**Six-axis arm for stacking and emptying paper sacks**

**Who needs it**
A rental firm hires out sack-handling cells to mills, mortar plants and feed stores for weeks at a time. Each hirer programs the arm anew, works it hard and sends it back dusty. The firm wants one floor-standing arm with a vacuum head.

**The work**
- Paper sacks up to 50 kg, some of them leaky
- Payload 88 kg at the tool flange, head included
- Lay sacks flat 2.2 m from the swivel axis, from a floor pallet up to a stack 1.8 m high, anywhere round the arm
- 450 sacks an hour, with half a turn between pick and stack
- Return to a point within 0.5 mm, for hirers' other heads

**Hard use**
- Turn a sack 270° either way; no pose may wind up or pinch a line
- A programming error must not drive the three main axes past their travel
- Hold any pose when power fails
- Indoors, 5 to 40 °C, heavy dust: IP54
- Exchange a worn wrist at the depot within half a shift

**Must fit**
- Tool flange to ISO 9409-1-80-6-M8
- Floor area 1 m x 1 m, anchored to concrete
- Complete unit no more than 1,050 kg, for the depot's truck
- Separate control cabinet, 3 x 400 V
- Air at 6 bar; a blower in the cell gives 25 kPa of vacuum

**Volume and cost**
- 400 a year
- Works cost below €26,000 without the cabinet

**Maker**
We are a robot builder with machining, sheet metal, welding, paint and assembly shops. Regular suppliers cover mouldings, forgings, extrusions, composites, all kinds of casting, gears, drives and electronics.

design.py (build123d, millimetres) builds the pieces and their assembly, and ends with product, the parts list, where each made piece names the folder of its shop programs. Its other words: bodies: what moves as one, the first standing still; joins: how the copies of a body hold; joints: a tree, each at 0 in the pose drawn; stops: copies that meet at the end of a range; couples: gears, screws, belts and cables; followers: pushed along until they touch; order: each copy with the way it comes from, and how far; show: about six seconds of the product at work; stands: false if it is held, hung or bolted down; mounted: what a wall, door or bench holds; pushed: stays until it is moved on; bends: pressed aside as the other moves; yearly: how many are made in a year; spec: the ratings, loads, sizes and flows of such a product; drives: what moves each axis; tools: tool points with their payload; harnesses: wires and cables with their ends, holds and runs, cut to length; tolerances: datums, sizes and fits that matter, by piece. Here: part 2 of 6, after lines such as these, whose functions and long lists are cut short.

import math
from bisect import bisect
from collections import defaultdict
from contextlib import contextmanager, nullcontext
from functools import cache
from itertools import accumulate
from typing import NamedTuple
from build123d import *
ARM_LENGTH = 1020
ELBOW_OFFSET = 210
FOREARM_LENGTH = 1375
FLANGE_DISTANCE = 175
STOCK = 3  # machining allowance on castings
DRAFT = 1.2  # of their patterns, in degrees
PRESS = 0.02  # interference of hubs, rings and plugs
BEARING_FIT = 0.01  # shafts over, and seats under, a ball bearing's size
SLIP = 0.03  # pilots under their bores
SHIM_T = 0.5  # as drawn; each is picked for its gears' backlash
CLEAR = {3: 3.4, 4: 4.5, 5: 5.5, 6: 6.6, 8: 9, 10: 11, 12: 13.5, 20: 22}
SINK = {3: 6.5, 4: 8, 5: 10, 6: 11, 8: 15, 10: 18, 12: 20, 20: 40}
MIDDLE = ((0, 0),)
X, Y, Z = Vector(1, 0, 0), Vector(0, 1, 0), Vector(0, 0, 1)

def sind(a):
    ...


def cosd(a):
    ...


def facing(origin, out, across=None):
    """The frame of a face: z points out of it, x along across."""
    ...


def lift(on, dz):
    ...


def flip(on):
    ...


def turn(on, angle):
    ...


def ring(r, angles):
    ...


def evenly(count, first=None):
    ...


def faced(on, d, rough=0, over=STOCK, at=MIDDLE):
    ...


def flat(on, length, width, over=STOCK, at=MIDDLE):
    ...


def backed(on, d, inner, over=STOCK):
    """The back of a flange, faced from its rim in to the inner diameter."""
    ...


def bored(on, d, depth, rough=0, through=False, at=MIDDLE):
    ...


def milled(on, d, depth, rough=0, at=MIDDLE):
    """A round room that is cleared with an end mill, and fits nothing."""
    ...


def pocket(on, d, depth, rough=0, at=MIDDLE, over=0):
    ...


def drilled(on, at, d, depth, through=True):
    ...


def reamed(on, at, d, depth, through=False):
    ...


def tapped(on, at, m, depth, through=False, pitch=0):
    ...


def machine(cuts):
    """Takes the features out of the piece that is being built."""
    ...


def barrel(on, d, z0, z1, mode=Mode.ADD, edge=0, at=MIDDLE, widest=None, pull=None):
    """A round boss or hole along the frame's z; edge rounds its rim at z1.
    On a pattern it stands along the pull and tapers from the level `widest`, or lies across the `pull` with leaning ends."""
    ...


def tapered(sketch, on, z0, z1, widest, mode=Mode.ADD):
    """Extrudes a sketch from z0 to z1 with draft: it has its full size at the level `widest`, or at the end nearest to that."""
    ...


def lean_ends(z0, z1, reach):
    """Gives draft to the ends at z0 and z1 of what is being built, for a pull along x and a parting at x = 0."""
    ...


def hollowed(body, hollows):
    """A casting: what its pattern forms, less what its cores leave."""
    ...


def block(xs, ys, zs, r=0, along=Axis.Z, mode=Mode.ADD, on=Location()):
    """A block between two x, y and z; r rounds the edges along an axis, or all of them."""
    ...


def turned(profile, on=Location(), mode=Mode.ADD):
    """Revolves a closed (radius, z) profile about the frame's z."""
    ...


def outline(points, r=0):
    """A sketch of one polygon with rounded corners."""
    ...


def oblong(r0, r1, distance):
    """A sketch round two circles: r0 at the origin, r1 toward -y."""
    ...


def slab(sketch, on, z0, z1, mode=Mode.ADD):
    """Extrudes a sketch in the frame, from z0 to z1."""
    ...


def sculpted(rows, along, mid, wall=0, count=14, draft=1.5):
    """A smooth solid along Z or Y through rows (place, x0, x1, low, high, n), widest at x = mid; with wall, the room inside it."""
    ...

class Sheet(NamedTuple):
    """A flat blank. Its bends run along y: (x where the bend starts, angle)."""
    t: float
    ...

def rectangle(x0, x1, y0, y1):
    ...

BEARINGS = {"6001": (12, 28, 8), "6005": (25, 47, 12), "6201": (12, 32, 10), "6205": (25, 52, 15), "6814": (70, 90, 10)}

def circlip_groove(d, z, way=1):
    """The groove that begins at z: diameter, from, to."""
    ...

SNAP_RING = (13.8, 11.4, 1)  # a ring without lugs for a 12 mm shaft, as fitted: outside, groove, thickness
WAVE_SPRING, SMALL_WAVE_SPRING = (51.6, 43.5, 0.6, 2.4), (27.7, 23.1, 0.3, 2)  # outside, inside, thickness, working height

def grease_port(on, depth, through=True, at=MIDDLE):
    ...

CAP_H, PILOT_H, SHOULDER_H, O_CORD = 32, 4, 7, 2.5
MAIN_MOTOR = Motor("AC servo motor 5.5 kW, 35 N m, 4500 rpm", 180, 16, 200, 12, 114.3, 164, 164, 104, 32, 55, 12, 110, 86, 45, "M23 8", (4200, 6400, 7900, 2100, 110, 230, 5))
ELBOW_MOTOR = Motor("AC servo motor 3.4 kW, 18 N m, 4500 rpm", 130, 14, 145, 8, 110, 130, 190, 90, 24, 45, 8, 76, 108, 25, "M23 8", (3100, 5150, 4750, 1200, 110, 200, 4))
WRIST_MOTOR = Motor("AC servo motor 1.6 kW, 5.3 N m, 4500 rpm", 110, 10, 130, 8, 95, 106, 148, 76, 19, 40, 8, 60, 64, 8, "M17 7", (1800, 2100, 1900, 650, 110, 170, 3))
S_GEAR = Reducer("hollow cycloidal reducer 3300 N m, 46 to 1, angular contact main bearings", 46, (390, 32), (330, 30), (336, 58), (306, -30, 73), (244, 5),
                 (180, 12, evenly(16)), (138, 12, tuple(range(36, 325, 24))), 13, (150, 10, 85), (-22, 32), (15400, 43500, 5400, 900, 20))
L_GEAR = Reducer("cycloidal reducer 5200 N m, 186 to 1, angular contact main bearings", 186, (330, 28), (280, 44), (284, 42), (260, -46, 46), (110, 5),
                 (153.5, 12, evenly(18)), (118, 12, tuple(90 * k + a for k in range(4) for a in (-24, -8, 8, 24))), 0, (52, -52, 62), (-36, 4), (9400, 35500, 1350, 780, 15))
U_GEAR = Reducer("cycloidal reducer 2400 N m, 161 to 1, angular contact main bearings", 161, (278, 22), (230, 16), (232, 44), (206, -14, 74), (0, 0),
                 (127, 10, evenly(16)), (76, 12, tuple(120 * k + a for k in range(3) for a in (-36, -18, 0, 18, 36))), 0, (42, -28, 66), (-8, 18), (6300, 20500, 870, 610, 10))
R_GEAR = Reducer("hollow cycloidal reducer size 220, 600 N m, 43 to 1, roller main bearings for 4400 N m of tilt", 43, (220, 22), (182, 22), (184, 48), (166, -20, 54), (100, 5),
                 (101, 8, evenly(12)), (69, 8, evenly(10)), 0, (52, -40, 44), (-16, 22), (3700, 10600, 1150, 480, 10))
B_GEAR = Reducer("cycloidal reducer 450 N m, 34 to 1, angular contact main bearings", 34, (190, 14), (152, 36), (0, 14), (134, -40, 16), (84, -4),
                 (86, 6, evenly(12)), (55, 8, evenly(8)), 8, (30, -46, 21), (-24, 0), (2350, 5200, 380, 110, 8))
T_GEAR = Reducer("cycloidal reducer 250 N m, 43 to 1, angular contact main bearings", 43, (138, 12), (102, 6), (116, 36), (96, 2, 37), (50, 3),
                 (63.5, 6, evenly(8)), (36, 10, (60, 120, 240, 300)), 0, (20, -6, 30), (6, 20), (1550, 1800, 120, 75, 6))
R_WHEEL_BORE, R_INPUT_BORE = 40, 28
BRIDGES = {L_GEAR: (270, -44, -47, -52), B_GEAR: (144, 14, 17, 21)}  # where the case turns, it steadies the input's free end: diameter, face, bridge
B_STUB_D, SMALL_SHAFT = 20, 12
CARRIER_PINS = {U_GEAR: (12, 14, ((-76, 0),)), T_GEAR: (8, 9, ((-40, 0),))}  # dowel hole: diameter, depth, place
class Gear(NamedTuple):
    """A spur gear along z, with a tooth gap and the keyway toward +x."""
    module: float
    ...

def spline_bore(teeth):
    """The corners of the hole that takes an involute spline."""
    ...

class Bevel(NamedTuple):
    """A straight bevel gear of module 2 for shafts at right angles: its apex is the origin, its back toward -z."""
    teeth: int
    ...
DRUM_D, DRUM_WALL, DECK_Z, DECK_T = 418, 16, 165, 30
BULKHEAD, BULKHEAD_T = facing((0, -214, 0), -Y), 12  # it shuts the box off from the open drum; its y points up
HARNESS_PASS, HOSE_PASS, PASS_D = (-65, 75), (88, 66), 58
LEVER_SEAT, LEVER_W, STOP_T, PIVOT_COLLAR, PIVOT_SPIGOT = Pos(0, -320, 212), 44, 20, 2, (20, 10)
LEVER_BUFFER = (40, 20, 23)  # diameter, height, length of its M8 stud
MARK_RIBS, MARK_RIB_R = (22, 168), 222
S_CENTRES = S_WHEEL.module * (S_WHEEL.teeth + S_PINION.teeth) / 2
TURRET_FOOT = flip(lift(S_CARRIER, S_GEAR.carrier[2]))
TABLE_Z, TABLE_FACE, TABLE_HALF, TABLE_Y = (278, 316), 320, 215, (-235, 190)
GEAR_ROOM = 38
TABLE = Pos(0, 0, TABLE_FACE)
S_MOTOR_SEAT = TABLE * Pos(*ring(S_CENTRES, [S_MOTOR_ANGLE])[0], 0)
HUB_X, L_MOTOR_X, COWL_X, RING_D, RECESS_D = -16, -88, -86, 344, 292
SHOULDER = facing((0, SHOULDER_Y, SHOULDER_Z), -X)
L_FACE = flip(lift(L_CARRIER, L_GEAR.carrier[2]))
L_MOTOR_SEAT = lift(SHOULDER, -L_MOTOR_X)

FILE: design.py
L_WALL = HUB_X - L_GEAR.carrier[2] - L_MOTOR_X
STOP_R, STOP_ANGLE, STOP_LUG_FACE, STOP_LUGS = 205, 204, 128, (18, 95)  # angles from upright, forward
COWL = [(-116, -186, 10, 170, 400, 3.4), (-92, -200, 24, 170, 474, 3.4), (-40, -211, 35, 170, 546, 3.5), (40, -214, 38, 176, 606, 3.6),
        (140, -214, 38, 200, 660, 3.6), (240, -208, 32, 244, 700, 3.4), (320, -200, 24, 268, 706, 3.2), (400, -190, 14, 280, 680, 3.2),
        (455, -176, 0, 304, 630, 3), (486, -150, -20, 380, 560, 2.6)]  # y, x0, x1, z0, z1, fullness
COWL_WALL = 15
COWL_DOOR, COWL_DOOR_H, CORE_WINDOW = (65, 135), 80, (410, 352)  # a wall shuts the cowl to a box; cables and core pass through these
CABLE_WINDOW, TIE_BRIDGE = (145, 405), (-20, 92)
COWL_PADS, COWL_PAD_X = (-35, 50), -221
LIFT_PADS = ((-192, 297), (146, 297))
SLEEVE_D, SLEEVE_SINK, SLEEVE_SCREWS = 100, 9, ring(56.5, evenly(4))
SLEEVE_SEAT = lift(TABLE, -SLEEVE_SINK)  # the sleeve's flange lies under the motor's
REAR_GUIDE_SCREWS, SIDE_GUIDE_SCREWS = ((88, -206), (132, -206)), ((180, 88), (180, 132))
TURRET_DRAINS = ((-150, -195), (-30, -205), (130, 168), (0, 174))
COWL_THREADS = tuple((y, -z) for y in COWL_PADS for z in (350, 405))
COWL_HOLD = drilled(facing((COWL_X, 0, 0), X), tuple((y, -z) for y, z in COWL_THREADS), 6.5, COWL_WALL)  # for clamping
TURRET_PLUGS = [facing((0, -170, 262), -Y), Pos(-68, -42, TABLE_Z[1])]
L_PLUG, L_PLUG_WALL = L_MOTOR_SEAT * Pos(0, -101, 0), 12  # a channel behind it leads to the motor's side of the shoulder reducer
PIPE_CLAMP_H, PIPE_SQUEEZE, PIPE_SCREWS = 72, 0.06, ((-28, 0), (28, 0))
STANDPIPE_X, STANDPIPE_CLAMP_Y = -20, -82  # off the axis, it leaves room for the harness in the sleeve
TABLE_PADS = REAR_GUIDE_SCREWS + SIDE_GUIDE_SCREWS + tuple((STANDPIPE_X + x, STANDPIPE_CLAMP_Y) for x, _ in PIPE_SCREWS)
DOG_SEAT, DOG_SCREWS, DOG_PINS = facing((0, TABLE_Y[1], sum(TABLE_Z) / 2), Y), ((-30, 0), (30, 0)), ((-60, 0), (60, 0))  # its y points down
DOG_PIN_D = 16
LEFT, WALL_D, MARK_LUG_R = facing((0, 0, 0), -X), 330, 218  # its y points down
TURRET_CUTS = [
    faced(TURRET_FOOT, 334, S_GEAR.pilot[0] - 2 * STOCK),
    faced(TURRET_FOOT, 132, at=((S_CENTRES, 0),)),
    bored(TURRET_FOOT, S_GEAR.pilot[0], GEAR_ROOM, S_GEAR.pilot[0] - 2 * STOCK),
    faced(S_MOTOR_SEAT, 262, 96),
    faced(SLEEVE_SEAT, 128, SLEEVE_D - 2 * STOCK, SLEEVE_SINK + STOCK),
    faced(TABLE, 30, at=TABLE_PADS),
    bored(S_MOTOR_SEAT, MAIN_MOTOR.pilot, 8, 102),
    bored(SLEEVE_SEAT, SLEEVE_D, TABLE_FACE - SLEEVE_SINK - DECK_Z - S_GEAR.carrier[2] - GEAR_ROOM, SLEEVE_D - 2 * STOCK, True),
    faced(L_FACE, 334, 104),
    bored(L_FACE, L_GEAR.pilot[0], L_WALL, 104, True),
    faced(L_MOTOR_SEAT, 258, 104),
    bored(L_MOTOR_SEAT, MAIN_MOTOR.pilot, 6, 104),
    tapped(TURRET_FOOT, S_GEAR.carrier_holes, 12, 24),
    tapped(S_MOTOR_SEAT, MAIN_MOTOR.holes, 12, 22),
    tapped(SLEEVE_SEAT, SLEEVE_SCREWS, 5, 12),
    tapped(TABLE, TABLE_PADS, 8, 16),
    drilled(Pos(0, 0, TABLE_Z[1]), TURRET_DRAINS, 9, TABLE_Z[1] - TABLE_Z[0]),
    drilled(L_MOTOR_SEAT, L_GEAR.carrier_holes, CLEAR[12], L_WALL),
    tapped(L_MOTOR_SEAT, MAIN_MOTOR.holes, 12, L_WALL, True),
    COWL_HOLD,
    tapped(facing((COWL_PAD_X, 0, 0), -X), COWL_THREADS, 8, 32, True),
    tapped(lift(turn(SHOULDER, STOP_LUGS[0]), STOP_LUG_FACE), ((-12, -196), (12, -196)), 6, 12),
    *(tapped(facing((side * TABLE_HALF, y, z), side * X), ((-22, 0), (22, 0)), 12, 20) for side in (-1, 1) for y, z in LIFT_PADS),
    tapped(DOG_SEAT, DOG_SCREWS, 12, 24),
    reamed(DOG_SEAT, DOG_PINS, DOG_PIN_D, 21),
    grease_port(L_PLUG, L_PLUG_WALL),
    *(cut for plug, way in zip(TURRET_PLUGS, (50, 40)) for cut in (grease_port(plug, 14, False), drilled(plug, MIDDLE, 6, way)))]


def cowl_pads(mode):
    for y in COWL_PADS:
        tapered(outline(rectangle(y - 14, y + 14, -423, -332), 10), LEFT, -COWL_PAD_X - 30, -COWL_PAD_X, 0, mode)


@cache
def turret_body():
    low, high = TABLE_Z
    back, front = TABLE_Y
    with BuildPart() as turret:
        add(sculpted(COWL, Y, COWL_X + 4, count=18))
        tapered(outline(rectangle(COWL[0][0] + 1, COWL[-1][0] - 1, -900, -low - 2)), LEFT, -COWL_X, 230, 0, Mode.INTERSECT)
        barrel(SHOULDER, RING_D, -COWL_X, 196, edge=12, widest=0)
        for angle in STOP_LUGS:
            tapered(outline(rectangle(-22.5, 22.5, -215, -152), 6), turn(SHOULDER, angle), L_GEAR.carrier[2] - HUB_X - STOCK, STOP_LUG_FACE, -COWL_X)
        barrel(L_FACE, WALL_D, -L_WALL - 10, STOCK)
        cowl_pads(Mode.ADD)
        edge = TABLE_HALF - 12
        slab(outline(((-edge, back), (edge, back), (edge, front), (-edge + 30, front), (-edge + 30, 90), (-edge, -120)), 20), Location(), low, high)
        for y, z in LIFT_PADS:
            block((-TABLE_HALF, -150), (y - 40, y + 40), (z - 18, z + 18), 6, Axis.X)
            block((150, TABLE_HALF), (y - 40, y + 40), (z - 18, z + 18), 6, Axis.X)
        barrel(TURRET_FOOT, 330, STOCK, -50)
        block((-14, 14), (-170, -150), (246, low + 2), 4)
        block((172, MARK_LUG_R), (-12, 12), (242, low + 22), 4, on=Rot(0, 0, MARK_RIBS[1]))
        slab(outline(ring(124, evenly(8, 0)), 20), S_MOTOR_SEAT, low - TABLE_FACE + 1, STOCK)
        barrel(S_MOTOR_SEAT, 128, -30, DECK_Z + S_GEAR.carrier[2] - TABLE_FACE - STOCK)
        block((-24, 24), (-5, 5), (-4, 16), 4, Axis.Y, on=Pos(*TIE_BRIDGE, high))
        block((-14, 14), (-6, 6), (0, 9), mode=Mode.SUBTRACT, on=Pos(*TIE_BRIDGE, high))
        barrel(TABLE, 26, -10, STOCK, at=TABLE_PADS)
        barrel(L_MOTOR_SEAT, RECESS_D + 5, 125, STOCK, Mode.SUBTRACT, edge=5, widest=125)
        barrel(TURRET_FOOT, S_GEAR.pilot[0] - 2 * STOCK, 10, -GEAR_ROOM, Mode.SUBTRACT)
        barrel(TABLE, SLEEVE_D - 2 * STOCK, 10, -60, Mode.SUBTRACT)
        barrel(S_MOTOR_SEAT, 102, 10, -75, Mode.SUBTRACT)
    return turret.part


@cache
def turret_hollows():
    with BuildPart() as hollows:
        add(sculpted([row for row in COWL if -100 < row[0] < 470], Y, COWL_X + 4, COWL_WALL, 10))
        block((-300, COWL_X - COWL_WALL), (-300, 600), (TABLE_Z[1], 900), mode=Mode.INTERSECT)
        barrel(SHOULDER, RING_D - 26, -100, 300, Mode.SUBTRACT)
        cowl_pads(Mode.SUBTRACT)
        barrel(facing((0, *CABLE_WINDOW), -X), 64, 150, 222)
        block((COWL_X - COWL_WALL, COWL_X + 10), COWL_DOOR, (TABLE_Z[1], TABLE_Z[1] + COWL_DOOR_H), 25, Axis.X)
        barrel(facing((COWL_X, *CORE_WINDOW), -X), 44, -10, COWL_WALL)
        barrel(L_FACE, 104, 10, -L_WALL - 10)
        block((-7, 7), (-7, 60), (-L_WALL - 10, -L_PLUG_WALL), 6, on=L_PLUG)
    return hollows.part


@cache
def turret_casting():
    return hollowed(turret_body(), turret_hollows())


@cache
def make_turret():
    with BuildPart() as turret:
        add(turret_casting())
        machine(TURRET_CUTS)
    return turret.part


class Round(NamedTuple):
    """A turned piece along z: its outside and its bore as (radius, z), both from below."""
    outside: tuple
    inside: tuple = ()
    cuts: tuple = ()
    groove: tuple = ()  # in the bore: diameter, from, to
    spline: int = 0  # teeth in the bore


@cache
def round_piece(piece):
    (_, low), (_, high) = piece.outside[0], piece.outside[-1]
    inside = piece.inside or ((0, low), (0, high))
    with BuildPart() as part:
        turned([(0, low), *piece.outside, (0, high)])
        for k, (a, b) in enumerate(zip(inside, inside[1:])):
            if a[1] != b[1] and a[0] and b[0]:
                turned([(0, a[1]), a, b, (0, b[1])], mode=Mode.SUBTRACT)
        if piece.groove:
            barrel(Location(), *piece.groove, Mode.SUBTRACT)
        if piece.spline:
            slab(outline(spline_bore(piece.spline)), Location(), low, high, Mode.SUBTRACT)
        machine(piece.cuts)
    return part.part


SLEEVE_LENGTH, SLEEVE_FLANGE, SLEEVE_R = 176 - SLEEVE_SINK, 8, SLEEVE_D / 2 - 0.1
CABLE_SLEEVE = Round(
    ((SLEEVE_R - 1, -SLEEVE_LENGTH), (SLEEVE_R, 1 - SLEEVE_LENGTH), (SLEEVE_R, 0), (63, 0), (63, SLEEVE_FLANGE - 1), (62, SLEEVE_FLANGE)),
    ((48, -SLEEVE_LENGTH), (46, 4 - SLEEVE_LENGTH), (46, 0), (51, SLEEVE_FLANGE)),
    (drilled(Pos(0, 0, SLEEVE_FLANGE), SLEEVE_SCREWS, CLEAR[5], SLEEVE_FLANGE),))

LEVER_BORE = 25
LEVER_LENGTH = 148
STOP_LEVER = Sheet(STOP_T, ((-10, -26), (10, -26), (LEVER_W / 2, -14), (LEVER_W / 2, LEVER_LENGTH), (-LEVER_W / 2, LEVER_LENGTH), (-LEVER_W / 2, -14)), r=4)
STOP_LEVER_CUTS = [drilled(Pos(0, 0, STOP_T), MIDDLE, LEVER_BORE, STOP_T)]
SWIVEL_DOG = Sheet(STOP_T, ((-78, -17), (78, -17), (78, 19), (16, 59), (16, 83), (-16, 83), (-16, 59), (-78, 19)), r=4)
SWIVEL_DOG_CUTS = [drilled(Pos(0, 0, STOP_T), DOG_SCREWS, CLEAR[12], STOP_T), reamed(Pos(0, 0, STOP_T), DOG_PINS, DOG_PIN_D, STOP_T, True)]
PIVOT_R, PIVOT_H, SPIGOT_R = LEVER_BORE / 2 - 0.1, PIVOT_COLLAR + STOP_T + 1, (PIVOT_SPIGOT[0] - SLIP) / 2
LEVER_PIVOT = Round(((SPIGOT_R - 0.5, -PIVOT_SPIGOT[1]), (SPIGOT_R, 0.5 - PIVOT_SPIGOT[1]), (SPIGOT_R, 0), (19, 0), (19, PIVOT_COLLAR), (PIVOT_R, PIVOT_COLLAR),
                     (PIVOT_R, PIVOT_H - 0.5), (PIVOT_R - 0.5, PIVOT_H)), ((6.25, -PIVOT_SPIGOT[1]), (6.25, PIVOT_H)))


@cache
def make_lever_buffer():
    d, height, stud = LEVER_BUFFER
    with BuildPart() as buffer:
        barrel(Location(), d, 0, height, edge=4)
        barrel(Location(), 8, 0, -stud, edge=0.6)
    return buffer.part


@cache
def make_grommet(bore):  # drawn shut, without its slit
    """It is pushed into the bulkhead, up to its flange."""
    with BuildPart() as grommet:
        barrel(Location(), PASS_D + 2, 0, -BULKHEAD_T - 4, edge=2)
        barrel(Location(), PASS_D + 12, 0, 5, edge=2)
        barrel(Location(), bore, 6, -BULKHEAD_T - 5, Mode.SUBTRACT)
    return grommet.part


# ---------------------------------------------------------------- lower arm
SHANK = [(60, -12, 52, -150, 150, 5), (180, -42, 57, -136, 126, 5), (300, -54, 57, -121, 108, 4.8), (450, -61, 58, -114, 113, 4.4), (600, -61, 70, -113, 131, 4.2),
         (720, -50, 82, -110, 125, 4.4), (830, -27, 91, -106, 107, 4.8), (920, -14, 95, -108, 108, 5), (1020, -12, 95, -116, 116, 5)]  # z, x0, x1, y0, y1, fullness
SHANK_MID, SHANK_WALL = 28, 13
SHANK_CORE = [(*row, 1.2 * n) for *row, n in SHANK]  # its corners are fuller, so that the wall is even
HUB_D, HUB_DEPTH, HEAD_D, HEAD_X, U_FLANGE_X = 340, 74, 250, (-16, 98), -62
HAUNCH = ((160, -42), (280, 30))  # radius, height over the hub's face: the shank's left wall swells inward to the hub
HUB_BORE_DEPTH, HUB_FLOOR = 4 - BRIDGES[L_GEAR][3], 14  # the bore runs past the reducer's end ring
L_CASE = facing((HUB_X, 0, 0), -X)
U_CARRIER = facing((U_FLANGE_X, 0, ARM_LENGTH), X, Z)
HEAD_FACE = flip(lift(U_CARRIER, HEAD_X[0] - U_FLANGE_X))
HEAD_SEATS = lift(U_CARRIER, U_GEAR.carrier[2] + 28)
HEAD_POCKET = U_FLANGE_X + U_GEAR.carrier[2] - HEAD_X[0]
STOP_BOSS = facing((HUB_X, STOP_R * sind(STOP_ANGLE), STOP_R * cosd(STOP_ANGLE)), -X)
STOP_BOSS_D, STOP_PIN_D, STOP_PIN_SEAT = 88, 50, 84
ELBOW_RANGE, OVERRUN = (-80, 90), 2  # the stops stand so far beyond the range
ELBOW_STOP_R, ELBOW_PIN_D, ELBOW_PIN_SEAT, ELBOW_STOP_ANGLE = 150, 24, 45, sum(ELBOW_RANGE) / 2
ELBOW_STOP = facing((-24, ELBOW_STOP_R * sind(ELBOW_STOP_ANGLE), ARM_LENGTH - ELBOW_STOP_R * cosd(ELBOW_STOP_ANGLE)), -X)  # in the joint's gap
HEAD_FLOOR = flip(lift(U_CARRIER, U_GEAR.carrier[2]))
CORE_Z, CORE_SCREWS = 620, ring(51, evenly(3, 0))
CORE_SEATS = [facing((-44, 0, CORE_Z), -X), facing((58, 0, CORE_Z), X)]
LONG_GUIDE, SHORT_GUIDE = facing((76, 0, 0), X), facing((104, 0, 0), X)
LONG_GUIDE_SCREWS, SHORT_GUIDE_SCREWS = ((47, 320), (47, 500)), ((47, 716), (47, 826))
ARM_PLUGS = [flip(lift(L_CASE, -HUB_DEPTH)), lift(U_CARRIER, HEAD_X[1] - U_FLANGE_X)]
ARM_CUTS = [
    faced(L_CASE, HUB_D + 4, L_GEAR.spigot[0] - 2 * STOCK),
    bored(L_CASE, L_GEAR.spigot[0], HUB_BORE_DEPTH, L_GEAR.spigot[0] - 2 * STOCK),
    faced(STOP_BOSS, STOP_BOSS_D + 4, STOP_PIN_D - 2 * STOCK),
    bored(STOP_BOSS, STOP_PIN_D, STOP_PIN_SEAT, STOP_PIN_D - 2 * STOCK),
    faced(HEAD_FACE, HEAD_D + 4, U_GEAR.carrier[0] - 2 * STOCK),
    bored(HEAD_FACE, U_GEAR.carrier[0], HEAD_POCKET, 92),
    faced(HEAD_SEATS, 22, at=U_GEAR.carrier_holes),
    faced(LONG_GUIDE, 40, at=LONG_GUIDE_SCREWS),
    faced(SHORT_GUIDE, 40, at=SHORT_GUIDE_SCREWS),
    tapped(L_CASE, L_GEAR.case_holes, 12, 26),
    reamed(ELBOW_STOP, MIDDLE, ELBOW_PIN_D, ELBOW_PIN_SEAT),
    reamed(HEAD_FLOOR, CARRIER_PINS[U_GEAR][2], 12, 17),
    drilled(HEAD_SEATS, U_GEAR.carrier_holes, CLEAR[12], 28),
    tapped(LONG_GUIDE, LONG_GUIDE_SCREWS, 8, 15),
    tapped(SHORT_GUIDE, SHORT_GUIDE_SCREWS, 8, 15),
    *(tapped(seat, CORE_SCREWS, 5, 14, True) for seat in CORE_SEATS),
    grease_port(ARM_PLUGS[0], HUB_FLOOR),
    grease_port(ARM_PLUGS[1], 14)]
CORE_COVER = Sheet(3, (), ((CLEAR[5], CORE_SCREWS),), r=59)


@cache
def arm_body():
    head, mid = HEAD_X[1] - HEAD_X[0], HUB_X - SHANK_MID
    with BuildSketch(mode=Mode.PRIVATE) as kidneys:
        for angle in evenly(3, 0):
            SlotArc(Edge.make_circle(U_GEAR.carrier_screws[0], start_angle=angle - 37, end_angle=angle + 37), 38)
    with BuildPart() as arm:
        add(sculpted(SHANK, Z, SHANK_MID))
        barrel(L_CASE, HUB_D + 8, STOCK, 50, Mode.SUBTRACT, widest=50)
        barrel(L_CASE, HUB_D, STOCK, -HUB_DEPTH, edge=28, widest=mid)
        barrel(HEAD_FACE, HEAD_D, STOCK, -head, edge=16, widest=mid)
        barrel(STOP_BOSS, STOP_BOSS_D, STOCK, -112, edge=10, widest=mid)
        tapered(outline(rectangle(-40, 40, 0, STOP_R - 140)), turn(STOP_BOSS, STOP_ANGLE), -56, -2, mid)  # its web
        barrel(ELBOW_STOP, 43, -20, 0, edge=3, widest=-20)
        barrel(facing((40, -58, 490), X), 56, 0, 40, edge=8, widest=0)  # lifting boss
        block((36, 61), (-72, -44), (150, 490), 9, None)  # rib
        for guide, at in ((LONG_GUIDE, LONG_GUIDE_SCREWS), (SHORT_GUIDE, SHORT_GUIDE_SCREWS)):
            barrel(guide, 35, STOCK, -34, at=at, widest=-34)
        tapered(kidneys.sketch, HEAD_SEATS, STOCK, 60, 60, Mode.SUBTRACT)
    return arm.part


@cache
def arm_hollows():
    with BuildPart() as hollows:
        add(sculpted(SHANK_CORE, Z, SHANK_MID, SHANK_WALL))
        turned([(0, HAUNCH[0][1]), *HAUNCH, (0, HAUNCH[1][1])], L_CASE, Mode.SUBTRACT)
        barrel(L_CASE, HUB_D - 4, 0, -120, Mode.SUBTRACT)
        barrel(HEAD_FACE, HEAD_D - 4, 40, -140, Mode.SUBTRACT)
        barrel(ELBOW_STOP, 42, 0, -140, Mode.SUBTRACT)  # a pillar from wall to wall carries the elbow's stop
        for seat in CORE_SEATS:
            barrel(seat, 146, 40, -14, Mode.SUBTRACT)
            barrel(seat, 124, 28, 0, edge=2.5)
            barrel(seat, 84, 1, -30)
        barrel(L_CASE, L_GEAR.spigot[0] - 2 * STOCK, 10, HUB_FLOOR - HUB_DEPTH, edge=3)
        barrel(STOP_BOSS, STOP_PIN_D - 2 * STOCK, 10, STOCK - STOP_PIN_SEAT)
        barrel(HEAD_FACE, U_GEAR.carrier[0] - 2 * STOCK, 10, STOCK - HEAD_POCKET)
        barrel(HEAD_FACE, 92, 0, 14 + HEAD_X[0] - HEAD_X[1], edge=6)
    return hollows.part


@cache
def arm_casting():
    return hollowed(arm_body(), arm_hollows())


@cache
def make_lower_arm():
    with BuildPart() as arm:
        add(arm_casting())
        machine(ARM_CUTS)
    return arm.part


STOP_BUFFER = (74, STOP_PIN_D, 64)  # a urethane sleeve: outside, bore, length


def stop_pin(d, top, seat):
    """A pin that is pressed to the floor of its seat."""
    r = d / 2 + 0.03
    return Round(((r - 1, -seat), (r, 1 - seat), (r, top - 1), (r - 1, top)))


STOP_PIN, ELBOW_PIN = stop_pin(*STOP_BUFFER[1:], STOP_PIN_SEAT), stop_pin(ELBOW_PIN_D, 14, ELBOW_PIN_SEAT)

# Two plates under the screws of the elbow's reducer meet that pin; the second is the first, turned over
NOSE_ANGLE = (ELBOW_RANGE[1] - ELBOW_RANGE[0]) / 2 - 90 + OVERRUN + math.degrees(math.asin(ELBOW_PIN_D / 2 / ELBOW_STOP_R))
STOP_PLATE = Sheet(10, ring(118, (40, 27, 14, NOSE_ANGLE)) + ring(160, (NOSE_ANGLE, 12)) + ring(140, (26, 40)), r=3)
STOP_PLATE_CUTS = [drilled(Pos(0, 0, STOP_PLATE.t), U_GEAR.case_holes[:2], CLEAR[10], STOP_PLATE.t)]


@cache
def make_buffer(outside, bore, length):
    with BuildPart() as buffer:
        barrel(Location(), outside, 0, length, edge=2)
        barrel(Location(), bore + 0.2, 0, length, Mode.SUBTRACT)
    return buffer.part


# ---------------------------------------------------------------- elbow housing and wrist drive
U_MOTOR_X, DISC_D = -100, 280
U_CASE = facing((U_FLANGE_X, 0, 0), X)
U_MOTOR_SEAT = facing((U_MOTOR_X, 0, 0), -X)
CASE_Y, CASE_FRONT, PLATE_T, CASE_FLANGE = 130, 258, 18, 24
ROLL = facing((0, 0, ELBOW_OFFSET), Y)  # on the forearm's axis; its y points down
R_CASE = lift(ROLL, CASE_FRONT)
CASE_BACK = flip(lift(ROLL, CASE_Y))  # its y points up
WRIST_CENTRES = 85
R_ANGLE, B_ANGLE, T_ANGLE = 180, 0, 90  # of the three motors, seen from behind
WRIST_MOTORS = ring(WRIST_CENTRES, (R_ANGLE, B_ANGLE, T_ANGLE))
CASE_OUTLINE = ((-160, -78), (160, -78), (160, 80), (78, 162), (-78, 162), (-160, 80))
PLATE_SCREWS = tuple((side * x, y) for side in (-1, 1) for x, y in ((143, -60), (140, 68), (64, 142), (47, -62)))
PLATE_PINS = ((112, -64), (-105, 100))
GEAR_CASE_DEPTH, PINION_ROOM = 90, 92
DRESS_Z, DRESS_SCREWS = 375, tuple((x, y) for x in (-40, 40) for y in (172, 222))
GUARD_FACE, GUARD_SCREWS = facing((160, CASE_Y + 12, ELBOW_OFFSET), X), ((0, -30), (0, 10), (0, 50))
NECK = [(-92, -126, -68, 30, 118, 3), (-50, -148, -66, 24, 196, 3.4), (30, -164, -65, 30, 252, 3.8), (110, -168, -63, 62, 272, 3.8), (175, -158, -50, 96, 262, 3.4),
        (236, -128, -40, 120, 246, 3)]  # z, x0, x1, y0, y1, fullness
NECK_PORTS, NECK_PORT_FACE = ((234, -128), (200, -123), (236, -92), (222, -50)), facing((-172, 0, 0), -X)
TIE_MOUNT, TIE_MOUNT_H, TIE_MOUNT_SCREW = facing((-160, CASE_Y + 9, 185), -X, Y) * Rot(0, 0, 15), 8, ((0, -20),)
NECK_MID, NECK_WALL, MOTOR_RECESS = -95, 16, 204
ELBOW_PLUG, DISC_PLUG = facing((0, 185, ELBOW_OFFSET - 84), -Z), U_MOTOR_SEAT * Pos(-102, 0, STOCK)
ELBOW_HOLD = drilled(R_CASE, ring(R_GEAR.case_screws[0], (15, 165, 195, 345)), 6.5, CASE_FRONT - CASE_Y - PINION_ROOM)  # for clamping
ELBOW_CUTS = [
    faced(U_CASE, DISC_D + 4, U_GEAR.spigot[0] - 2 * STOCK),
    bored(U_CASE, U_GEAR.spigot[0], U_GEAR.spigot[1] + 2, U_GEAR.spigot[0] - 2 * STOCK),
    faced(U_MOTOR_SEAT, 176, ELBOW_MOTOR.pilot - 2 * STOCK),
    bored(U_MOTOR_SEAT, ELBOW_MOTOR.pilot, 20, ELBOW_MOTOR.pilot - 2 * STOCK, True),
    faced(R_CASE, R_GEAR.flange[0] + 8, R_GEAR.spigot[0] - 2 * STOCK),
    bored(R_CASE, R_GEAR.spigot[0], R_GEAR.spigot[1] + 2, R_GEAR.spigot[0] - 2 * STOCK),
    flat(CASE_BACK, 340, 236, at=((0, 47),)),
    flat(Pos(0, 197, DRESS_Z), 116, 86),
    tapped(U_CASE, U_GEAR.case_holes, 10, 22),
    tapped(U_MOTOR_SEAT, ELBOW_MOTOR.holes, 8, 20, True),
    ELBOW_HOLD,
    tapped(R_CASE, R_GEAR.case_holes, 8, 21),
    tapped(CASE_BACK, PLATE_SCREWS, 8, 15),
    reamed(CASE_BACK, PLATE_PINS, 8, 11),
    tapped(Pos(0, 0, DRESS_Z), DRESS_SCREWS, 8, 17),
    tapped(GUARD_FACE, GUARD_SCREWS, 6, 12),
    tapped(TIE_MOUNT, TIE_MOUNT_SCREW, 4, 10),
    tapped(NECK_PORT_FACE, NECK_PORTS, 20, 44, True, 1.5),
    grease_port(DISC_PLUG, 23),
    grease_port(ELBOW_PLUG, 19)]


@cache
def elbow_body():
    mid, step, ledge = NECK_MID - U_FLANGE_X, CASE_Y - STOCK + 1, ELBOW_OFFSET - 82
    with BuildPart() as elbow:
        add(sculpted(NECK, Z, NECK_MID, count=10))
        tapered(outline(((0, -70), (64, -70), (64, -91), (300, -91), (300, 300), (step, 300), (step, ledge), (0, ledge))), facing((0, 0, 0), X), -180, -30, NECK_MID, Mode.INTERSECT)
        barrel(R_CASE, R_GEAR.flange[0] + 16, 0, 60, Mode.SUBTRACT)
        barrel(U_CASE, DISC_D + 10, STOCK, 30, Mode.SUBTRACT, widest=30)
        barrel(U_CASE, DISC_D, STOCK, U_MOTOR_X - U_FLANGE_X - STOCK, edge=8, widest=mid)
        block((-20, 50), (-45, 45), (0, 15), mode=Mode.SUBTRACT, on=Pos(NECK_MID, 0, 135) * Rot(0, DRAFT, 0))  # the roll motor slides out over this flat
        barrel(NECK_PORT_FACE, 40, -50, 0, edge=2, at=NECK_PORTS, widest=-50)
        slab(outline(CASE_OUTLINE, 20), CASE_BACK, -CASE_FLANGE, STOCK)
        block((-170, 170), (-80, -70), (-1, STOCK), mode=Mode.SUBTRACT, on=CASE_BACK)  # relief behind the disc
        block((-14, 12), (-50, 70), (-10, 0), on=GUARD_FACE)
        barrel(CASE_BACK, 110, 0, -PINION_ROOM - 11, edge=12, at=WRIST_MOTORS)
        barrel(CASE_BACK, 154, 0, -GEAR_CASE_DEPTH)
        barrel(R_CASE, R_GEAR.flange[0] + 4, STOCK, -52, edge=14)
        block((-54, 54), (156, 238), (DRESS_Z - 14, DRESS_Z + STOCK), 12)
        for y in {y for _, y in DRESS_SCREWS}:  # ribs under the pad
            block((-52, 52), (y - 10, y + 10), (305, DRESS_Z), 8)
        barrel(ELBOW_PLUG, 30, -14, 0)
        barrel(facing((126, 196, ELBOW_OFFSET - 52), X), 30, -60, 0, edge=8)  # boss on the right
    return elbow.part


@cache
def elbow_hollows():
    with BuildPart() as hollows:
        add(sculpted([(-20, -156, -66, 30, 222, 3.6), *NECK[2:4], (150, -162, -56, 82, 266, 3.6)], Z, NECK_MID, NECK_WALL, 6))
        barrel(U_CASE, DISC_D - 2, 10, U_MOTOR_X - U_FLANGE_X - STOCK, Mode.SUBTRACT)
        block((-200, 0), (50, CASE_Y + CASE_FLANGE), (ELBOW_OFFSET - 82 - NECK_WALL, 300), mode=Mode.SUBTRACT)
        barrel(U_MOTOR_SEAT, MOTOR_RECESS, STOCK, 75)
        barrel(CASE_BACK, 132, 10, -GEAR_CASE_DEPTH, edge=4)
        barrel(CASE_BACK, 84, 10, -PINION_ROOM, edge=4, at=WRIST_MOTORS)
        barrel(R_CASE, R_GEAR.spigot[0] - 2 * STOCK, 10, -R_GEAR.spigot[1] - 2)
        barrel(R_CASE, 66, 0, -50)
        barrel(U_CASE, U_GEAR.spigot[0] - 2 * STOCK, 10, -U_GEAR.spigot[1] - 2)
        barrel(U_CASE, ELBOW_MOTOR.pilot - 2 * STOCK, 0, U_MOTOR_X - U_FLANGE_X - 10)
    return hollows.part


@cache
def elbow_casting():
    return hollowed(elbow_body(), elbow_hollows())


@cache
def make_elbow_housing():
    with BuildPart() as elbow:
        add(elbow_casting())
        machine(ELBOW_CUTS)
    return elbow.part


PLATE_TOP = Pos(0, 0, PLATE_T)
PLATE_PLUG = PLATE_TOP * Pos(0, -52, 0)
WRIST_MOTOR_SCREWS = tuple((x + dx, y + dy) for x, y in WRIST_MOTORS for dx, dy in ring(WRIST_MOTOR.circle / 2, evenly(4, 0)))

MOTOR_PLATE_CUTS = [
    bored(PLATE_TOP, WRIST_MOTOR.pilot, PLATE_T, 0, True, WRIST_MOTORS),
    drilled(PLATE_TOP, PLATE_SCREWS, CLEAR[8], PLATE_T),
    reamed(PLATE_TOP, PLATE_PINS, 8, PLATE_T, True),
    tapped(PLATE_TOP, WRIST_MOTOR_SCREWS, 8, PLATE_T, True),
    grease_port(PLATE_PLUG, PLATE_T)]


@cache
def make_motor_plate():
    with BuildPart() as plate:
        slab(outline(CASE_OUTLINE, 20), Location(), 0, PLATE_T)
        machine(MOTOR_PLATE_CUTS)
    return plate.part


T_PINION = Gear(2, 35, (21, 39), WRIST_MOTOR.shaft, 32)
B_PINION = Gear(2, 30, (47, 65), WRIST_MOTOR.shaft, 32)
R_PINION = Gear(2, 25, (69, 87), WRIST_MOTOR.shaft, 32)
TUBE_D = 25
T_WHEEL, T_WHEEL_Y = Gear(2, 50, (9, 23), SMALL_SHAFT, 26, tight=PRESS), 133.5
B_WHEEL = Gear(2, 55, (0, 14), TUBE_D, 42, 25, recess=(BEARINGS["6201"][1] - BEARING_FIT, BEARINGS["6201"][2]), tight=PRESS, seat=True)  # it carries the twist shaft's rear bearing
B_WHEEL_Y = T_WHEEL_Y + T_WHEEL.top + SHIM_T + B_WHEEL.top
R_WHEEL = Gear(2, 60, (14, 29), R_WHEEL_BORE, 60, 33, recess=(BEARINGS["6005"][1] + BEARING_FIT, 14), tight=PRESS, seat=True)  # the bend tube's rear bearing floats in it
R_WHEEL_Y = CASE_FRONT + R_GEAR.sleeve[1]

# ---------------------------------------------------------------- forearm, along z from the elbow
FOREARM_ROOT, FOREARM_TIP = CASE_FRONT + R_GEAR.carrier[2], 1090
ROOT_D, ROOT_FLANGE, TIP_FLANGE, FLATS = 160, 20, 18, 74
DRUM_SCREWS, DRUM_PILOT, SUPPORT_DEPTH = ring(64, evenly(8)), 100, 12
FOREARM_BACK, FOREARM_FRONT = facing((0, 0, FOREARM_ROOT), -Z), facing((0, 0, FOREARM_TIP), Z)
ROOT_SEATS, TIP_SEATS = flip(lift(FOREARM_BACK, -ROOT_FLANGE)), flip(lift(FOREARM_FRONT, -TIP_FLANGE))
FOREARM_CUTS = [
    faced(FOREARM_BACK, 164, 34),
    bored(FOREARM_BACK, R_GEAR.pilot[0], R_GEAR.pilot[1] + 0.5, 34),
    backed(ROOT_SEATS, 164, 122),
    faced(FOREARM_FRONT, 154, DRUM_PILOT - 2 * STOCK),
    bored(FOREARM_FRONT, DRUM_PILOT, SUPPORT_DEPTH, DRUM_PILOT - 2 * STOCK),
    backed(TIP_SEATS, 154, 112),
    drilled(FOREARM_BACK, R_GEAR.carrier_holes, CLEAR[8], ROOT_FLANGE),
    drilled(FOREARM_FRONT, DRUM_SCREWS, CLEAR[8], TIP_FLANGE)]


@cache
def forearm_body():
    root, tip = FOREARM_ROOT, FOREARM_TIP
    with BuildPart() as forearm:
        turned([(0, root), (60, root), (60, 374), (64, 384), (63, 440), (59, 446), (59, 670), (56, 678), (55, tip), (0, tip)])
        barrel(FOREARM_BACK, ROOT_D, STOCK, -ROOT_FLANGE - STOCK, pull=X)
        barrel(FOREARM_FRONT, 2 * FLATS, STOCK, -TIP_FLANGE - STOCK, pull=X)
        block((-FLATS, FLATS), (-90, 90), (root - 10, tip + 10), mode=Mode.INTERSECT)  # two flats for the jaws
    return forearm.part


@cache
def forearm_hollows():
    root, tip = FOREARM_ROOT, FOREARM_TIP
    with BuildPart() as core:
        turned([(0, root - 10), (17, root - 10), (17, root + 28), (41, root + 28), (41, 375), (48, 440), (48, 660), (45, 690), (44, tip - 40), (47, tip - 30), (47, tip + 10), (0, tip + 10)])
        fillet([e for e in core.edges().filter_by(GeomType.CIRCLE) if (round(e.radius), round(e.center().Z)) == (41, root + 28)], 8)
    return core.part


@cache
def forearm_casting():
    return hollowed(forearm_body(), forearm_hollows())


@cache
def make_forearm():
    with BuildPart() as forearm:
        add(forearm_casting())
        machine(FOREARM_CUTS)
    return forearm.part


# The support holds the front of the two long shafts when the wrist is off
SUPPORT_LIP, SUPPORT_SEAT = 3, (BEARINGS["6005"][1] - BEARING_FIT) / 2
SUPPORT_Y, SUPPORT_CLIP = FOREARM_TIP - SUPPORT_DEPTH, SUPPORT_LIP + BEARINGS["6005"][2]
SHAFT_SUPPORT = Round(((DRUM_PILOT / 2 - 0.5, 0), (DRUM_PILOT / 2 + PRESS, 0.5), (DRUM_PILOT / 2 + PRESS, 5.5), (31, 5.5), (31, 19.5), (30.5, 20)),
                      ((21, 0), (21, SUPPORT_LIP), (SUPPORT_SEAT, SUPPORT_LIP), (SUPPORT_SEAT, 19.5), (24, 20)), groove=circlip_groove(47, SUPPORT_CLIP))
DRUM_LENGTH, DRUM_SPIGOT, WRIST_D, NECK_BORE = 120, 4.5, 146, BEARINGS["6205"][1]
DRUM_TOP = Pos(0, 0, DRUM_LENGTH)
WRIST_SCREWS = ring(64, tuple(90 * k + a for k in range(4) for a in (-15, 15)))
WRIST_DRUM = Round(
    ((DRUM_PILOT / 2 - 1, -6), ((DRUM_PILOT - SLIP) / 2, -5), ((DRUM_PILOT - SLIP) / 2, 0), (WRIST_D / 2 - 1, 0), (WRIST_D / 2, 1), (WRIST_D / 2, DRUM_LENGTH - 2),
     (WRIST_D / 2 - 2, DRUM_LENGTH), ((NECK_BORE - SLIP) / 2, DRUM_LENGTH), ((NECK_BORE - SLIP) / 2, DRUM_LENGTH + DRUM_SPIGOT - 1), (NECK_BORE / 2 - 1, DRUM_LENGTH + DRUM_SPIGOT)),
    ((45, -6), (45, DRUM_LENGTH - 14), (22, DRUM_LENGTH - 14), (22, DRUM_LENGTH + DRUM_SPIGOT)),
    (tapped(facing((0, 0, 0), -Z), DRUM_SCREWS, 8, 20), tapped(DRUM_TOP, WRIST_SCREWS, 8, 19)))

# ---------------------------------------------------------------- wrist
WRIST_BACK = facing((0, FOREARM_TIP + DRUM_LENGTH - FOREARM_LENGTH, 0), -Y)
WRIST_FLANGE, HUB_LEFT, HUB_RIGHT, CHEEK_RIGHT, TRUNNION_PILOT, WRIST_HUB_D = 15, -42, 52, 92, 45, 134
SPINDLE_COLLAR = 74
NECK_DEPTH = DRUM_SPIGOT + SHIM_T + 2 * BEARINGS["6205"][2] + SPINDLE_COLLAR + WAVE_SPRING[3]  # the spring holds the bearings against the shim
WRIST_NECK = [(-152, -55, 55, -55, 55, 2.1), (-138, -48, 48, -48, 48, 2.3), (-118, -41, 44, -38, 38, 2.8), (-95, -39, 46, -35, 35, 3.2), (-20, -39, 48, -35, 35, 3.4)]  # y, x0, x1, z0, z1, fullness
HUB_RIGHT_FACE, HUB_LEFT_FACE = facing((HUB_RIGHT, 0, 0), X), facing((HUB_LEFT, 0, 0), -X)
HUB_PLUGS = [facing((-8, 0, side * 51), side * Z) for side in (-1, 1)]  # they lie flush, as the fork sweeps over them
TRUNNION_SCREWS = ring(28, evenly(4))
WRIST_BASE_CUTS = [
    faced(WRIST_BACK, WRIST_D + 4, 42),
    bored(WRIST_BACK, NECK_BORE, NECK_DEPTH, 42),
    pocket(lift(WRIST_BACK, -NECK_DEPTH), 48.5, 24, 42),
    backed(flip(lift(WRIST_BACK, -WRIST_FLANGE)), WRIST_D + 4, 112),
    faced(HUB_RIGHT_FACE, WRIST_HUB_D + 4, 78),
    bored(HUB_RIGHT_FACE, B_GEAR.pilot[0], HUB_RIGHT + 28, 78),
    faced(HUB_LEFT_FACE, 104, 39),
    bored(HUB_LEFT_FACE, TRUNNION_PILOT, 14, 39, True),
    drilled(WRIST_BACK, WRIST_SCREWS, CLEAR[8], WRIST_FLANGE),
    tapped(HUB_RIGHT_FACE, B_GEAR.carrier_holes, 8, 14.5),
    tapped(HUB_LEFT_FACE, TRUNNION_SCREWS, 5, 14, True),
    *(grease_port(plug, 10) for plug in HUB_PLUGS)]


@cache
def wrist_base_body():
    with BuildPart() as base:
        add(sculpted(WRIST_NECK, Y, 3, count=12))
        barrel(WRIST_BACK, WRIST_D, STOCK, -WRIST_FLANGE - STOCK, pull=Z)
        barrel(HUB_LEFT_FACE, 100, STOCK, HUB_LEFT - 32, pull=Z)
        barrel(HUB_RIGHT_FACE, WRIST_HUB_D, STOCK, 27 - HUB_RIGHT, edge=4, pull=Z)
        for plug in HUB_PLUGS:
            barrel(plug, 22, -8, 0, edge=2, widest=-8)
    return base.part


@cache
def wrist_base_hollows():
    with BuildPart() as core:
        barrel(WRIST_BACK, 42, 10, -150)
        barrel(HUB_RIGHT_FACE, 78, 10, -HUB_RIGHT - 28)
        barrel(HUB_LEFT_FACE, 39, 10, -20)
    return core.part


@cache
def wrist_base_casting():
    return hollowed(wrist_base_body(), wrist_base_hollows())


@cache
def make_wrist_base():
    with BuildPart() as base:
        add(wrist_base_casting())
        machine(WRIST_BASE_CUTS)
    return base.part


B_BEVEL_PINION, B_BEVEL_WHEEL = Bevel(22, 38, 10, TUBE_D, 33, 32, 56, 16), Bevel(38, 22, 10, B_STUB_D, 40, 20, 46 - SHIM_T, 30)
T_BEVEL_PINION, T_BEVEL_WHEEL = Bevel(16, 20, 8, SMALL_SHAFT, 20, 16, 30 - SHIM_T, 20), Bevel(20, 16, 8, SMALL_SHAFT, 20, 14, 28 - SHIM_T, 20)
UPPER_GEAR, LOWER_GEAR = Gear(2, 50, (4, 18), SMALL_SHAFT, 20), Gear(2, 34, (4, 18), SMALL_SHAFT, 20)  # their end screws draw them on
DROP = UPPER_GEAR.teeth + LOWER_GEAR.teeth  # from the bend axis to the lower cross shaft
CHEEK_LEFT, CHEEK_INNER, GEAR_FLOOR, TRUNNION_END, T_FACE = -100, -46, -76, -74, 118
B_CASE = facing((CHEEK_RIGHT, 0, 0), X)
T_CASE = facing((0, 0, -T_FACE), -Z)
CHEEK = facing((CHEEK_LEFT, 0, 0), -X, -Y)  # its y points up
CHEEK_R, CHEEK_WALL = (68, 52), 13
CHEEK_SCREWS = ring(61.5, (20, 90, 160)) + tuple((x, y - DROP) for x, y in ring(45.5, (-15, -90, 195)))
CHEEK_FLOOR = lift(CHEEK, CHEEK_LEFT - GEAR_FLOOR)
CARTRIDGE_D, CARTRIDGE_FLANGE, CARTRIDGE_SCREWS = 37, (58, BEARINGS["6001"][2]), ring(23.5, evenly(3, 90))
CARTRIDGE_SINK = TRUNNION_END + CARTRIDGE_FLANGE[1] - GEAR_FLOOR
CARTRIDGE_SEAT = CHEEK_FLOOR * Pos(0, -DROP, -CARTRIDGE_SINK)
FORK_PLUG = facing((86, 0, -105), X)
FORK_HOLD = drilled(B_CASE, ring(B_GEAR.case_screws[0], (15, 165, 195, 345)), 5, B_GEAR.spigot[1])  # for clamping
FORK_CUTS = [
    faced(B_CASE, 194, B_GEAR.spigot[0] - 2 * STOCK, STOCK + 1),
    bored(B_CASE, B_GEAR.spigot[0], B_GEAR.spigot[1], B_GEAR.spigot[0] - 2 * STOCK, True),
    flat(CHEEK, 140, 210, at=((0, -34),)),
    *(milled(CHEEK, 2 * (r - CHEEK_WALL), GEAR_FLOOR - CHEEK_LEFT, core, ((0, y),)) for r, core, y in zip(CHEEK_R, (79, CARTRIDGE_D - 2 * STOCK), (0, -DROP))),
    bored(CHEEK_FLOOR, BEARINGS["6814"][1] - BEARING_FIT, 12, 79),
    bored(lift(CHEEK_FLOOR, -12), 85, 18, 79, True),
    bored(lift(CARTRIDGE_SEAT, CARTRIDGE_SINK), CARTRIDGE_FLANGE[0] + 2, CARTRIDGE_SINK, CARTRIDGE_D - 2 * STOCK),
    bored(CARTRIDGE_SEAT, CARTRIDGE_D, 63, CARTRIDGE_D - 2 * STOCK, True),  # it runs on past the bevel pinion
    faced(T_CASE, 140, 54),
    bored(T_CASE, T_GEAR.spigot[0], T_GEAR.spigot[1] + 1, 54),
    FORK_HOLD,
    tapped(B_CASE, B_GEAR.case_holes, 6, 18),
    tapped(CHEEK, CHEEK_SCREWS, 5, 12),
    tapped(CARTRIDGE_SEAT, CARTRIDGE_SCREWS, 4, 10),
    tapped(T_CASE, T_GEAR.case_holes, 6, 10),
    grease_port(FORK_PLUG, 11, False),
    drilled(FORK_PLUG, MIDDLE, 6, 62)]


@cache
def fork_body():
    with BuildPart(mode=Mode.PRIVATE) as cheek:
        slab(oblong(*CHEEK_R, DROP), Location(), CHEEK_LEFT - CHEEK_INNER, STOCK)
        lean_ends(CHEEK_LEFT - CHEEK_INNER, STOCK, CHEEK_R[0])
    with BuildPart() as fork:
        barrel(B_CASE, B_GEAR.flange[0], STOCK + 1, -B_GEAR.spigot[1], edge=5, pull=Y)
        add(CHEEK * cheek.part)
        turned([(0, -STOCK), (69, -STOCK), (69, 16), (67, 18), (17, T_FACE - 66), (0, T_FACE - 66)], flip(T_CASE))
        barrel(facing((0, 0, -DROP), X), 52, CHEEK_INNER - 5, 24, edge=8, pull=Y)
        tapered(outline(((30, -114), (66, -114), (88, -96), (88, -78), (30, -78)), 3), facing((0, 0, 0), -Y), -34, 34, 0)  # bridge to the ring
        barrel(FORK_PLUG, 20, -30, 0, edge=2, pull=Y)
    return fork.part


@cache
def fork_hollows():
    low = facing((0, 0, -DROP), X)
    with BuildPart() as cores:
        barrel(B_CASE, B_GEAR.spigot[0] - 2 * STOCK, 10, -B_GEAR.spigot[1] - 1)
        slab(oblong(*(r - CHEEK_WALL - STOCK for r in CHEEK_R), DROP), CHEEK_FLOOR, STOCK, 34)
        barrel(CHEEK_FLOOR, 79, STOCK + 1, GEAR_FLOOR - CHEEK_INNER - 1)
        barrel(low, CARTRIDGE_D - 2 * STOCK, GEAR_FLOOR - STOCK - 1, 0)
        barrel(low, CARTRIDGE_D + 1, -4, 14, edge=5)
        barrel(T_CASE, 54, 10, 88 - T_FACE, edge=2)
        barrel(T_CASE, 141, STOCK, 24)
    return cores.part


@cache
def fork_casting():
    return hollowed(fork_body(), fork_hollows())


@cache
def make_wrist_fork():
    with BuildPart() as fork:
        add(fork_casting())
        machine(FORK_CUTS)
    return fork.part


TRUNNION_H, TRUNNION_D = HUB_LEFT - TRUNNION_END, BEARINGS["6814"][0] + PRESS
# The bearing behind each bevel is pressed to its shoulder. The other slides in a deeper seat, on a wave spring that preloads both
TRUNNION_SEAT, SLIDING_SEAT, SLIDING_DEPTH = (BEARINGS["6001"][1] - BEARING_FIT) / 2, (BEARINGS["6001"][1] + BEARING_FIT) / 2, BEARINGS["6001"][2] + SMALL_WAVE_SPRING[3]
TRUNNION = Round(
    ((21.5, -14), ((TRUNNION_PILOT - SLIP) / 2, -13), ((TRUNNION_PILOT - SLIP) / 2, 0), (TRUNNION_D / 2, 0), (TRUNNION_D / 2, TRUNNION_H - 1), (TRUNNION_D / 2 - 0.6, TRUNNION_H)),
    ((14.5, -14), (TRUNNION_SEAT, -13.5), (TRUNNION_SEAT, -6), (12, -6),
     (12, TRUNNION_H - SLIDING_DEPTH), (SLIDING_SEAT, TRUNNION_H - SLIDING_DEPTH), (SLIDING_SEAT, TRUNNION_H - 0.5), (14.5, TRUNNION_H)),
    (pocket(Pos(0, 0, TRUNNION_H), SINK[5], 6, CLEAR[5], TRUNNION_SCREWS), drilled(Pos(0, 0, TRUNNION_H), TRUNNION_SCREWS, CLEAR[5], TRUNNION_H)))
# The cartridge holds the lower shaft's bearings from both sides
CARTRIDGE_R, CARTRIDGE_END = (CARTRIDGE_D - SLIP) / 2, TRUNNION_END + CARTRIDGE_FLANGE[1] + T_BEVEL_PINION.back + SHIM_T
CARTRIDGE_TOP = Pos(0, 0, CARTRIDGE_FLANGE[1])
CARTRIDGE = Round(
    ((18, CARTRIDGE_END), (CARTRIDGE_R, CARTRIDGE_END + 0.5), (CARTRIDGE_R, 0), (CARTRIDGE_FLANGE[0] / 2, 0), (CARTRIDGE_FLANGE[0] / 2, 7.5), (CARTRIDGE_FLANGE[0] / 2 - 0.5, 8)),
    ((14.5, CARTRIDGE_END), (TRUNNION_SEAT, CARTRIDGE_END + 0.5), (TRUNNION_SEAT, CARTRIDGE_END + 8), (12, CARTRIDGE_END + 8),
     (12, 8 - SLIDING_DEPTH), (SLIDING_SEAT, 8 - SLIDING_DEPTH), (SLIDING_SEAT, 7.5), (14.5, 8)),
    (pocket(CARTRIDGE_TOP, SINK[4], 4.4, CLEAR[4], CARTRIDGE_SCREWS), drilled(CARTRIDGE_TOP, CARTRIDGE_SCREWS, CLEAR[4], CARTRIDGE_FLANGE[1])))
B_COVER_T, B_COVER_TOP, B_COVER_PLUGS = 7, Pos(0, 0, 17), ((0, -52), (0, 52))
B_COVER = Round(((95, 0), (95, B_COVER_T - 1), (94, B_COVER_T), (78, B_COVER_T), (75, 15), (72, 17)), ((77, 0), (77, 0.8 * O_CORD), (72.3, 0.8 * O_CORD), (72.3, 8), (0, 8)),
                (drilled(Pos(0, 0, B_COVER_T), B_GEAR.case_holes, CLEAR[6], B_COVER_T), grease_port(B_COVER_TOP, 9, at=B_COVER_PLUGS)))
GEAR_COVER_T, GEAR_COVER_EDGE, GEAR_COVER_SINK = 12, 5, 6
GEAR_COVER_PLUGS = ((0, -20), (0, -110))
GEAR_COVER_CUTS = [pocket(Pos(0, 0, GEAR_COVER_T), SINK[5], GEAR_COVER_SINK, CLEAR[5], CHEEK_SCREWS), drilled(Pos(0, 0, GEAR_COVER_T), CHEEK_SCREWS, CLEAR[5], GEAR_COVER_T),
                   grease_port(Pos(0, 0, GEAR_COVER_T), GEAR_COVER_T, at=GEAR_COVER_PLUGS)]


@cache
def make_gear_cover():
    with BuildPart() as cover:
        slab(oblong(*CHEEK_R, DROP), Location(), 0, GEAR_COVER_T)
        chamfer(cover.faces().sort_by(Axis.Z)[-1].edges(), GEAR_COVER_EDGE)
        machine(GEAR_COVER_CUTS)
    return cover.part


# Tool flange to ISO 9409-1-80-6-M8
FLANGE_D, FLANGE_T = 100, FLANGE_DISTANCE - T_FACE - T_GEAR.carrier[2]
FLANGE_TOP, TOOL_SCREWS, TOOL_PIN = Pos(0, 0, FLANGE_T), ring(40, evenly(6)), ((40, 0),)
TOOL_FLANGE = Round(((FLANGE_D / 2 - 0.5, 0), (FLANGE_D / 2, 0.5), (FLANGE_D / 2, FLANGE_T - 1), (FLANGE_D / 2 - 1, FLANGE_T)),
                    ((25.5, 0), (25, 0.5), (25, 4), (0, 4), (0, FLANGE_T - 6), (25, FLANGE_T - 6), (25, FLANGE_T - 0.5), (25.5, FLANGE_T)),
                    (pocket(FLANGE_TOP, SINK[10], 11, CLEAR[10], T_GEAR.carrier_holes), drilled(FLANGE_TOP, T_GEAR.carrier_holes, CLEAR[10], FLANGE_T),
                     tapped(FLANGE_TOP, TOOL_SCREWS, 8, FLANGE_T, True), reamed(FLANGE_TOP, TOOL_PIN + CARRIER_PINS[T_GEAR][2], 8, FLANGE_T, True)))


class Shaft(NamedTuple):
    """A shaft along z. Its lands run from `start` on, each a diameter and the z at which it ends; those near the size d are ground."""
    d: int
    start: float
    lands: tuple
    keys: tuple  # middle and length of each keyseat, toward +x
    grooves: tuple = ()  # diameter, from, to
    spline: tuple = ()  # teeth, from, to
    bore: float = 0
    seats: tuple = (0, 0)  # their depth in each end of the bore, for needle bearings and seals
    threads: tuple = ()  # the ends, -1 and 1, that take a screw
    track: float = 0  # a further diameter that is ground, for a seal
    snaps: tuple = ()  # where the grooves of snap rings begin

    @property
    def end(self):
        return self.lands[-1][1]

    @property
    def steps(self):
        return [(d, z0, z1) for (d, z1), z0 in zip(self.lands, (self.start, *(z for _, z in self.lands)))]

    @property
    def seat_spans(self):
        return [(z0, z1) for z0, z1 in ((self.start, self.start + self.seats[0]), (self.end - self.seats[1], self.end)) if z1 > z0]

    @property
    def snap_grooves(self):
        return tuple((SNAP_RING[1], z, z + SNAP_RING[2] + 0.1) for z in self.snaps)

    @property
    def cuts(self):
        return [tapped(facing((0, 0, self.end if way > 0 else self.start), way * Z), MIDDLE, END_M, 11) for way in self.threads]


THRUST_T, THRUST_PLAY, NEEDLE, END_M, END_CHAMFER = 1, 0.1, (12, 16, 10), 4, 0.5
NEEDLE_BORE, TIGHT_12, TIGHT_25 = NEEDLE[1] - PRESS, SMALL_SHAFT + BEARING_FIT, TUBE_D + BEARING_FIT
B_SPLINE, T_SPLINE, SPLINE_LENGTH, RELIEF = (29, 24.6, 21), (13, 11.8, 8.2), 12, 8  # teeth, diameter of the tips and of the relief behind them

# The wrist is a unit of its own: two splined sleeves on its short shafts plug onto the long ones. From the wrist centre:
COLLAR_FRONT = -B_BEVEL_PINION.back - BEARINGS["6205"][2]
SPINDLE_FRONT, SPINDLE_BACK = -T_BEVEL_PINION.back - SHIM_T - THRUST_T - THRUST_PLAY, -183
